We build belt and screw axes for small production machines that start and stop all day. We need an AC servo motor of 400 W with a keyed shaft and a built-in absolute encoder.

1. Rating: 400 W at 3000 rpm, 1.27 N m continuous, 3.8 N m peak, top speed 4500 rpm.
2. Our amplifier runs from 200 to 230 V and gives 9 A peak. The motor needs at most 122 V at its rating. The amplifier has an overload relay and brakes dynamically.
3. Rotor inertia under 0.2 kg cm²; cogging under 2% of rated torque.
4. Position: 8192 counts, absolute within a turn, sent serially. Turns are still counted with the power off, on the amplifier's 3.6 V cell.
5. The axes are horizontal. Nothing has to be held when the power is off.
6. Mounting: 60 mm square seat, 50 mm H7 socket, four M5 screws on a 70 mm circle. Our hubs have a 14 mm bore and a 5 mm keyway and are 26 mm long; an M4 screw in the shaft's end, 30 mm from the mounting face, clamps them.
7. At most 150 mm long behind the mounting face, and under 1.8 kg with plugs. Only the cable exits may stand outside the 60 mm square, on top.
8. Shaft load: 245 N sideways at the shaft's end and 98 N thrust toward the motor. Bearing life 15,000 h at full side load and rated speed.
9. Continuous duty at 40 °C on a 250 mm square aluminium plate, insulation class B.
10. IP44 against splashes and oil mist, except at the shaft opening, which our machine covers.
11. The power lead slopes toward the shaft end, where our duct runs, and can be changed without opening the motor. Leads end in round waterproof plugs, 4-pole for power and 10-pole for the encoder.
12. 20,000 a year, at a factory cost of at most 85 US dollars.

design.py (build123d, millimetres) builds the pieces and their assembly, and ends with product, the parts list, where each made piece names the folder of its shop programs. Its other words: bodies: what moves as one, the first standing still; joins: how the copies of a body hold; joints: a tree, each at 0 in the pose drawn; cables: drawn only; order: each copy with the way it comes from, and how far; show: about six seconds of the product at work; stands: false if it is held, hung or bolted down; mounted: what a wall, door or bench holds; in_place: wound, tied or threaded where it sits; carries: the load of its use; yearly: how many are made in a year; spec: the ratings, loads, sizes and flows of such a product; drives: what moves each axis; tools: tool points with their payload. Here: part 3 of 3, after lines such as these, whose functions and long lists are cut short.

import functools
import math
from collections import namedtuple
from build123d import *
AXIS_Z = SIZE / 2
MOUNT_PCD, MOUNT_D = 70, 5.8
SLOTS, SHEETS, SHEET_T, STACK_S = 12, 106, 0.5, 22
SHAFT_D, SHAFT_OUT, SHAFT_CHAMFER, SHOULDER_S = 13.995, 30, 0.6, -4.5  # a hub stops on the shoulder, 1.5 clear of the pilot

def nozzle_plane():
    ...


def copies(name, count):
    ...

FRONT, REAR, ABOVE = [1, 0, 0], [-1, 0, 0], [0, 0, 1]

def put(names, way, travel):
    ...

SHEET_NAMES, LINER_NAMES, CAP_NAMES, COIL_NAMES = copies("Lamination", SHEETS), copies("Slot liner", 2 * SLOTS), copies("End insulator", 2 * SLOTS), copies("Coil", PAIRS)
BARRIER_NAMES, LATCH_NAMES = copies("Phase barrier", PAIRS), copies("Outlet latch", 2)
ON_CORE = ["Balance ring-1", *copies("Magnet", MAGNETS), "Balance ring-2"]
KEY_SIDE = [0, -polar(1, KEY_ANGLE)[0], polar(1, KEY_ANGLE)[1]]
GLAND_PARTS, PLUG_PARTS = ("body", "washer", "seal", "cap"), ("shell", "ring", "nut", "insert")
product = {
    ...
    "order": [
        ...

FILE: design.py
        {"group": "wound stator", "steps": [
            *[put(sheet, REAR, 5) for sheet in SHEET_NAMES],
            # the bonded stack is opened out flat at its hinges, insulated, wound through the open side of its liners, and rolled shut
            *[put(LINER_NAMES[k::4], REAR, 61) for k in range(4)],
            *[put(CAP_NAMES[k:SLOTS:2], FRONT, 10) for k in range(2)],
            *[put(CAP_NAMES[SLOTS + k :: 2], REAR, 10) for k in range(2)],
            *[{"put": COIL_NAMES[k::2], "in_place": "wound"} for k in range(2)],
            put(BARRIER_NAMES, REAR, 69),
            {"group": "star ring", "steps": [put("Connection board-1", ABOVE, 60), put("Phase header-1", REAR, 5)]},
            put("@star ring", REAR, 10),
        ]},
        put("@wound stator", REAR, 80),  # filled with epoxy under vacuum, and dropped along the dowel into the hot frame
        {"group": "end shield", "steps": [
            put("Shaft-1", ABOVE, 30),
            *[put(ring, REAR, 93) for ring in ON_CORE],
            # the rotor is balanced to G2.5 by drilling its two rings; the magnets are then magnetised together, skewed 6 deg, with a pole on the keyseat
            put("Bearing plate-1", REAR, 25),
            put(["Rear bearing outer ring-1", "Rear bearing inner ring-1"], REAR, 20),
            put("Circlip-1", REAR, 15),
            put("Hub pin-1", KEY_SIDE, 5),
            put("Rear bracket-1", REAR, 25),
            put(copies("Plate screw", 3), FRONT, 12),
        ]},
        put("@end shield", REAR, 125),  # the shaft runs between centres, which keep the magnets off the bore until the flange is on
        put(["Front bearing outer ring-1", "Front bearing inner ring-1"], FRONT, 50),  # pressed on in the open, against the centre in the shaft's tail
        {"group": "flange", "steps": [put("Front bracket-1", ABOVE, 70), put("Shim-1", REAR, 25), put("Wave washer-1", REAR, 25)]},
        put("@flange", FRONT, 55),
        put(copies("Tie screw", 4), REAR, 85),
        put("Outlet gasket-1", ABOVE, 12),
        # the power lead comes threaded through gland and outlet, with its plug and tag on; pushed deep into the slack gland, it lets the outlet tip aside
        put("Earth washer-1", ABOVE, 10),
        put("Earth tag-1", ABOVE, 10),
        put("Earth screw-1", ABOVE, 12),
        put("Phase plug-1", ABOVE, 20),
        {"group": "outlet", "steps": [
            put("Outlet base-1", ABOVE, 15),
            put("Outlet belt-1", FRONT, 15),
            {"group": "boot", "steps": [put("Power gland body-1", ABOVE, 15), put("Outlet elbow-1", ABOVE, 40)]},
            put("@boot", ABOVE, 15),
        ]},
        put("@outlet", ABOVE, 15),  # the lead is drawn back as it goes down
        *[put(latch, [0, side, 0], 8) for latch, side in zip(LATCH_NAMES, (1, -1))],
        put(copies("Outlet screw", 4), ABOVE, 20),
        put(["Power gland seal-1", "Power gland cap-1"], list(nozzle_plane().z_dir), 15),
        {"group": "lit carrier", "steps": [
            put("Encoder carrier-1", ABOVE, 50),
            put(copies("Encoder post", 2), REAR, 16),
            {"group": "lamp", "steps": [put("Emitter board-1", ABOVE, 20), put(["Emitter-1", *copies("Link pin", 2)], REAR, 5)]},
            put("@lamp", FRONT, 20),
        ]},
        put("@lit carrier", REAR, 15),
        put("Disc hub-1", REAR, 20),
        put("Hub screw-1", REAR, 20),
        put("Code disc-1", REAR, 5),  # the shaft is turned under a camera, the tracks are centred to 0.005 (1.4 arc minutes), and the adhesive is cured by light
        {"group": "read head", "steps": [put("Encoder board-1", ABOVE, 50), put([*copies("Link socket", 2), "Detector-1"], FRONT, 6), put("Slit mask-1", FRONT, 5), put("Signal socket-1", REAR, 5)]},
        put("@read head", REAR, 10),  # it pilots on the posts and plugs onto the link pins
        put(copies("Board screw", 2), REAR, 30),  # the motor is then driven from its shaft: the encoder stores its phase to the magnets, and its error over a turn
        put("Cover gasket-1", REAR, 35),
        {"group": "cap", "steps": [put("Cover-1", ABOVE, 70), put([f"Encoder gland {part}-1" for part in GLAND_PARTS], ABOVE, 15)]},
        put("Signal plug-1", REAR, 10),  # it hangs on the lead, which is already through the gland
        put("@cap", REAR, 40),
        put(copies("Cover screw", 4), REAR, 50),
        put([f"Encoder plug {part}-1" for part in PLUG_PARTS] + copies("Encoder plug pin", 10), FRONT, 30),
        put([f"Power plug {part}-1" for part in PLUG_PARTS] + copies("Power plug pin", 3) + ["Power plug earth pin-1"], FRONT, 30),
        put("Key-1", KEY_SIDE, 10),
        put("Nameplate-1", [0, -1, 0], 5),
    ],
    "show": [{"move": {"shaft": 90}, "seconds": 0.8}, {"move": {"shaft": 180}, "seconds": 0.8}, {"move": {"shaft": -180}, "seconds": 1.4}, {"move": {"shaft": 1080}, "seconds": 3, "steady": True}],
    "carries": [{"on": ["Shaft-1"], "newtons": 245}, {"on": ["Shaft-1"], "newtons": 98, "way": REAR}],
    "stands": False,  # it is bolted on by its flange
    "mounted": ["Front bracket-1"],
    "spec": {
        "grams": 1650,
        "volts": 122,
        "watts": 400,
        "ip": 44,  # but for the gap round the shaft
        "mates": [["Front bracket-1", f"PCD {MOUNT_PCD}"], ["Shaft-1", "M4"]],
        "loads": [{"on": "Shaft-1", "newtons": 245, "way": [0, 0, -1], "at": [SHAFT_OUT, 0, AXIS_Z]}, {"joint": "shaft", "newton_metres": 3.8}],
    },
}
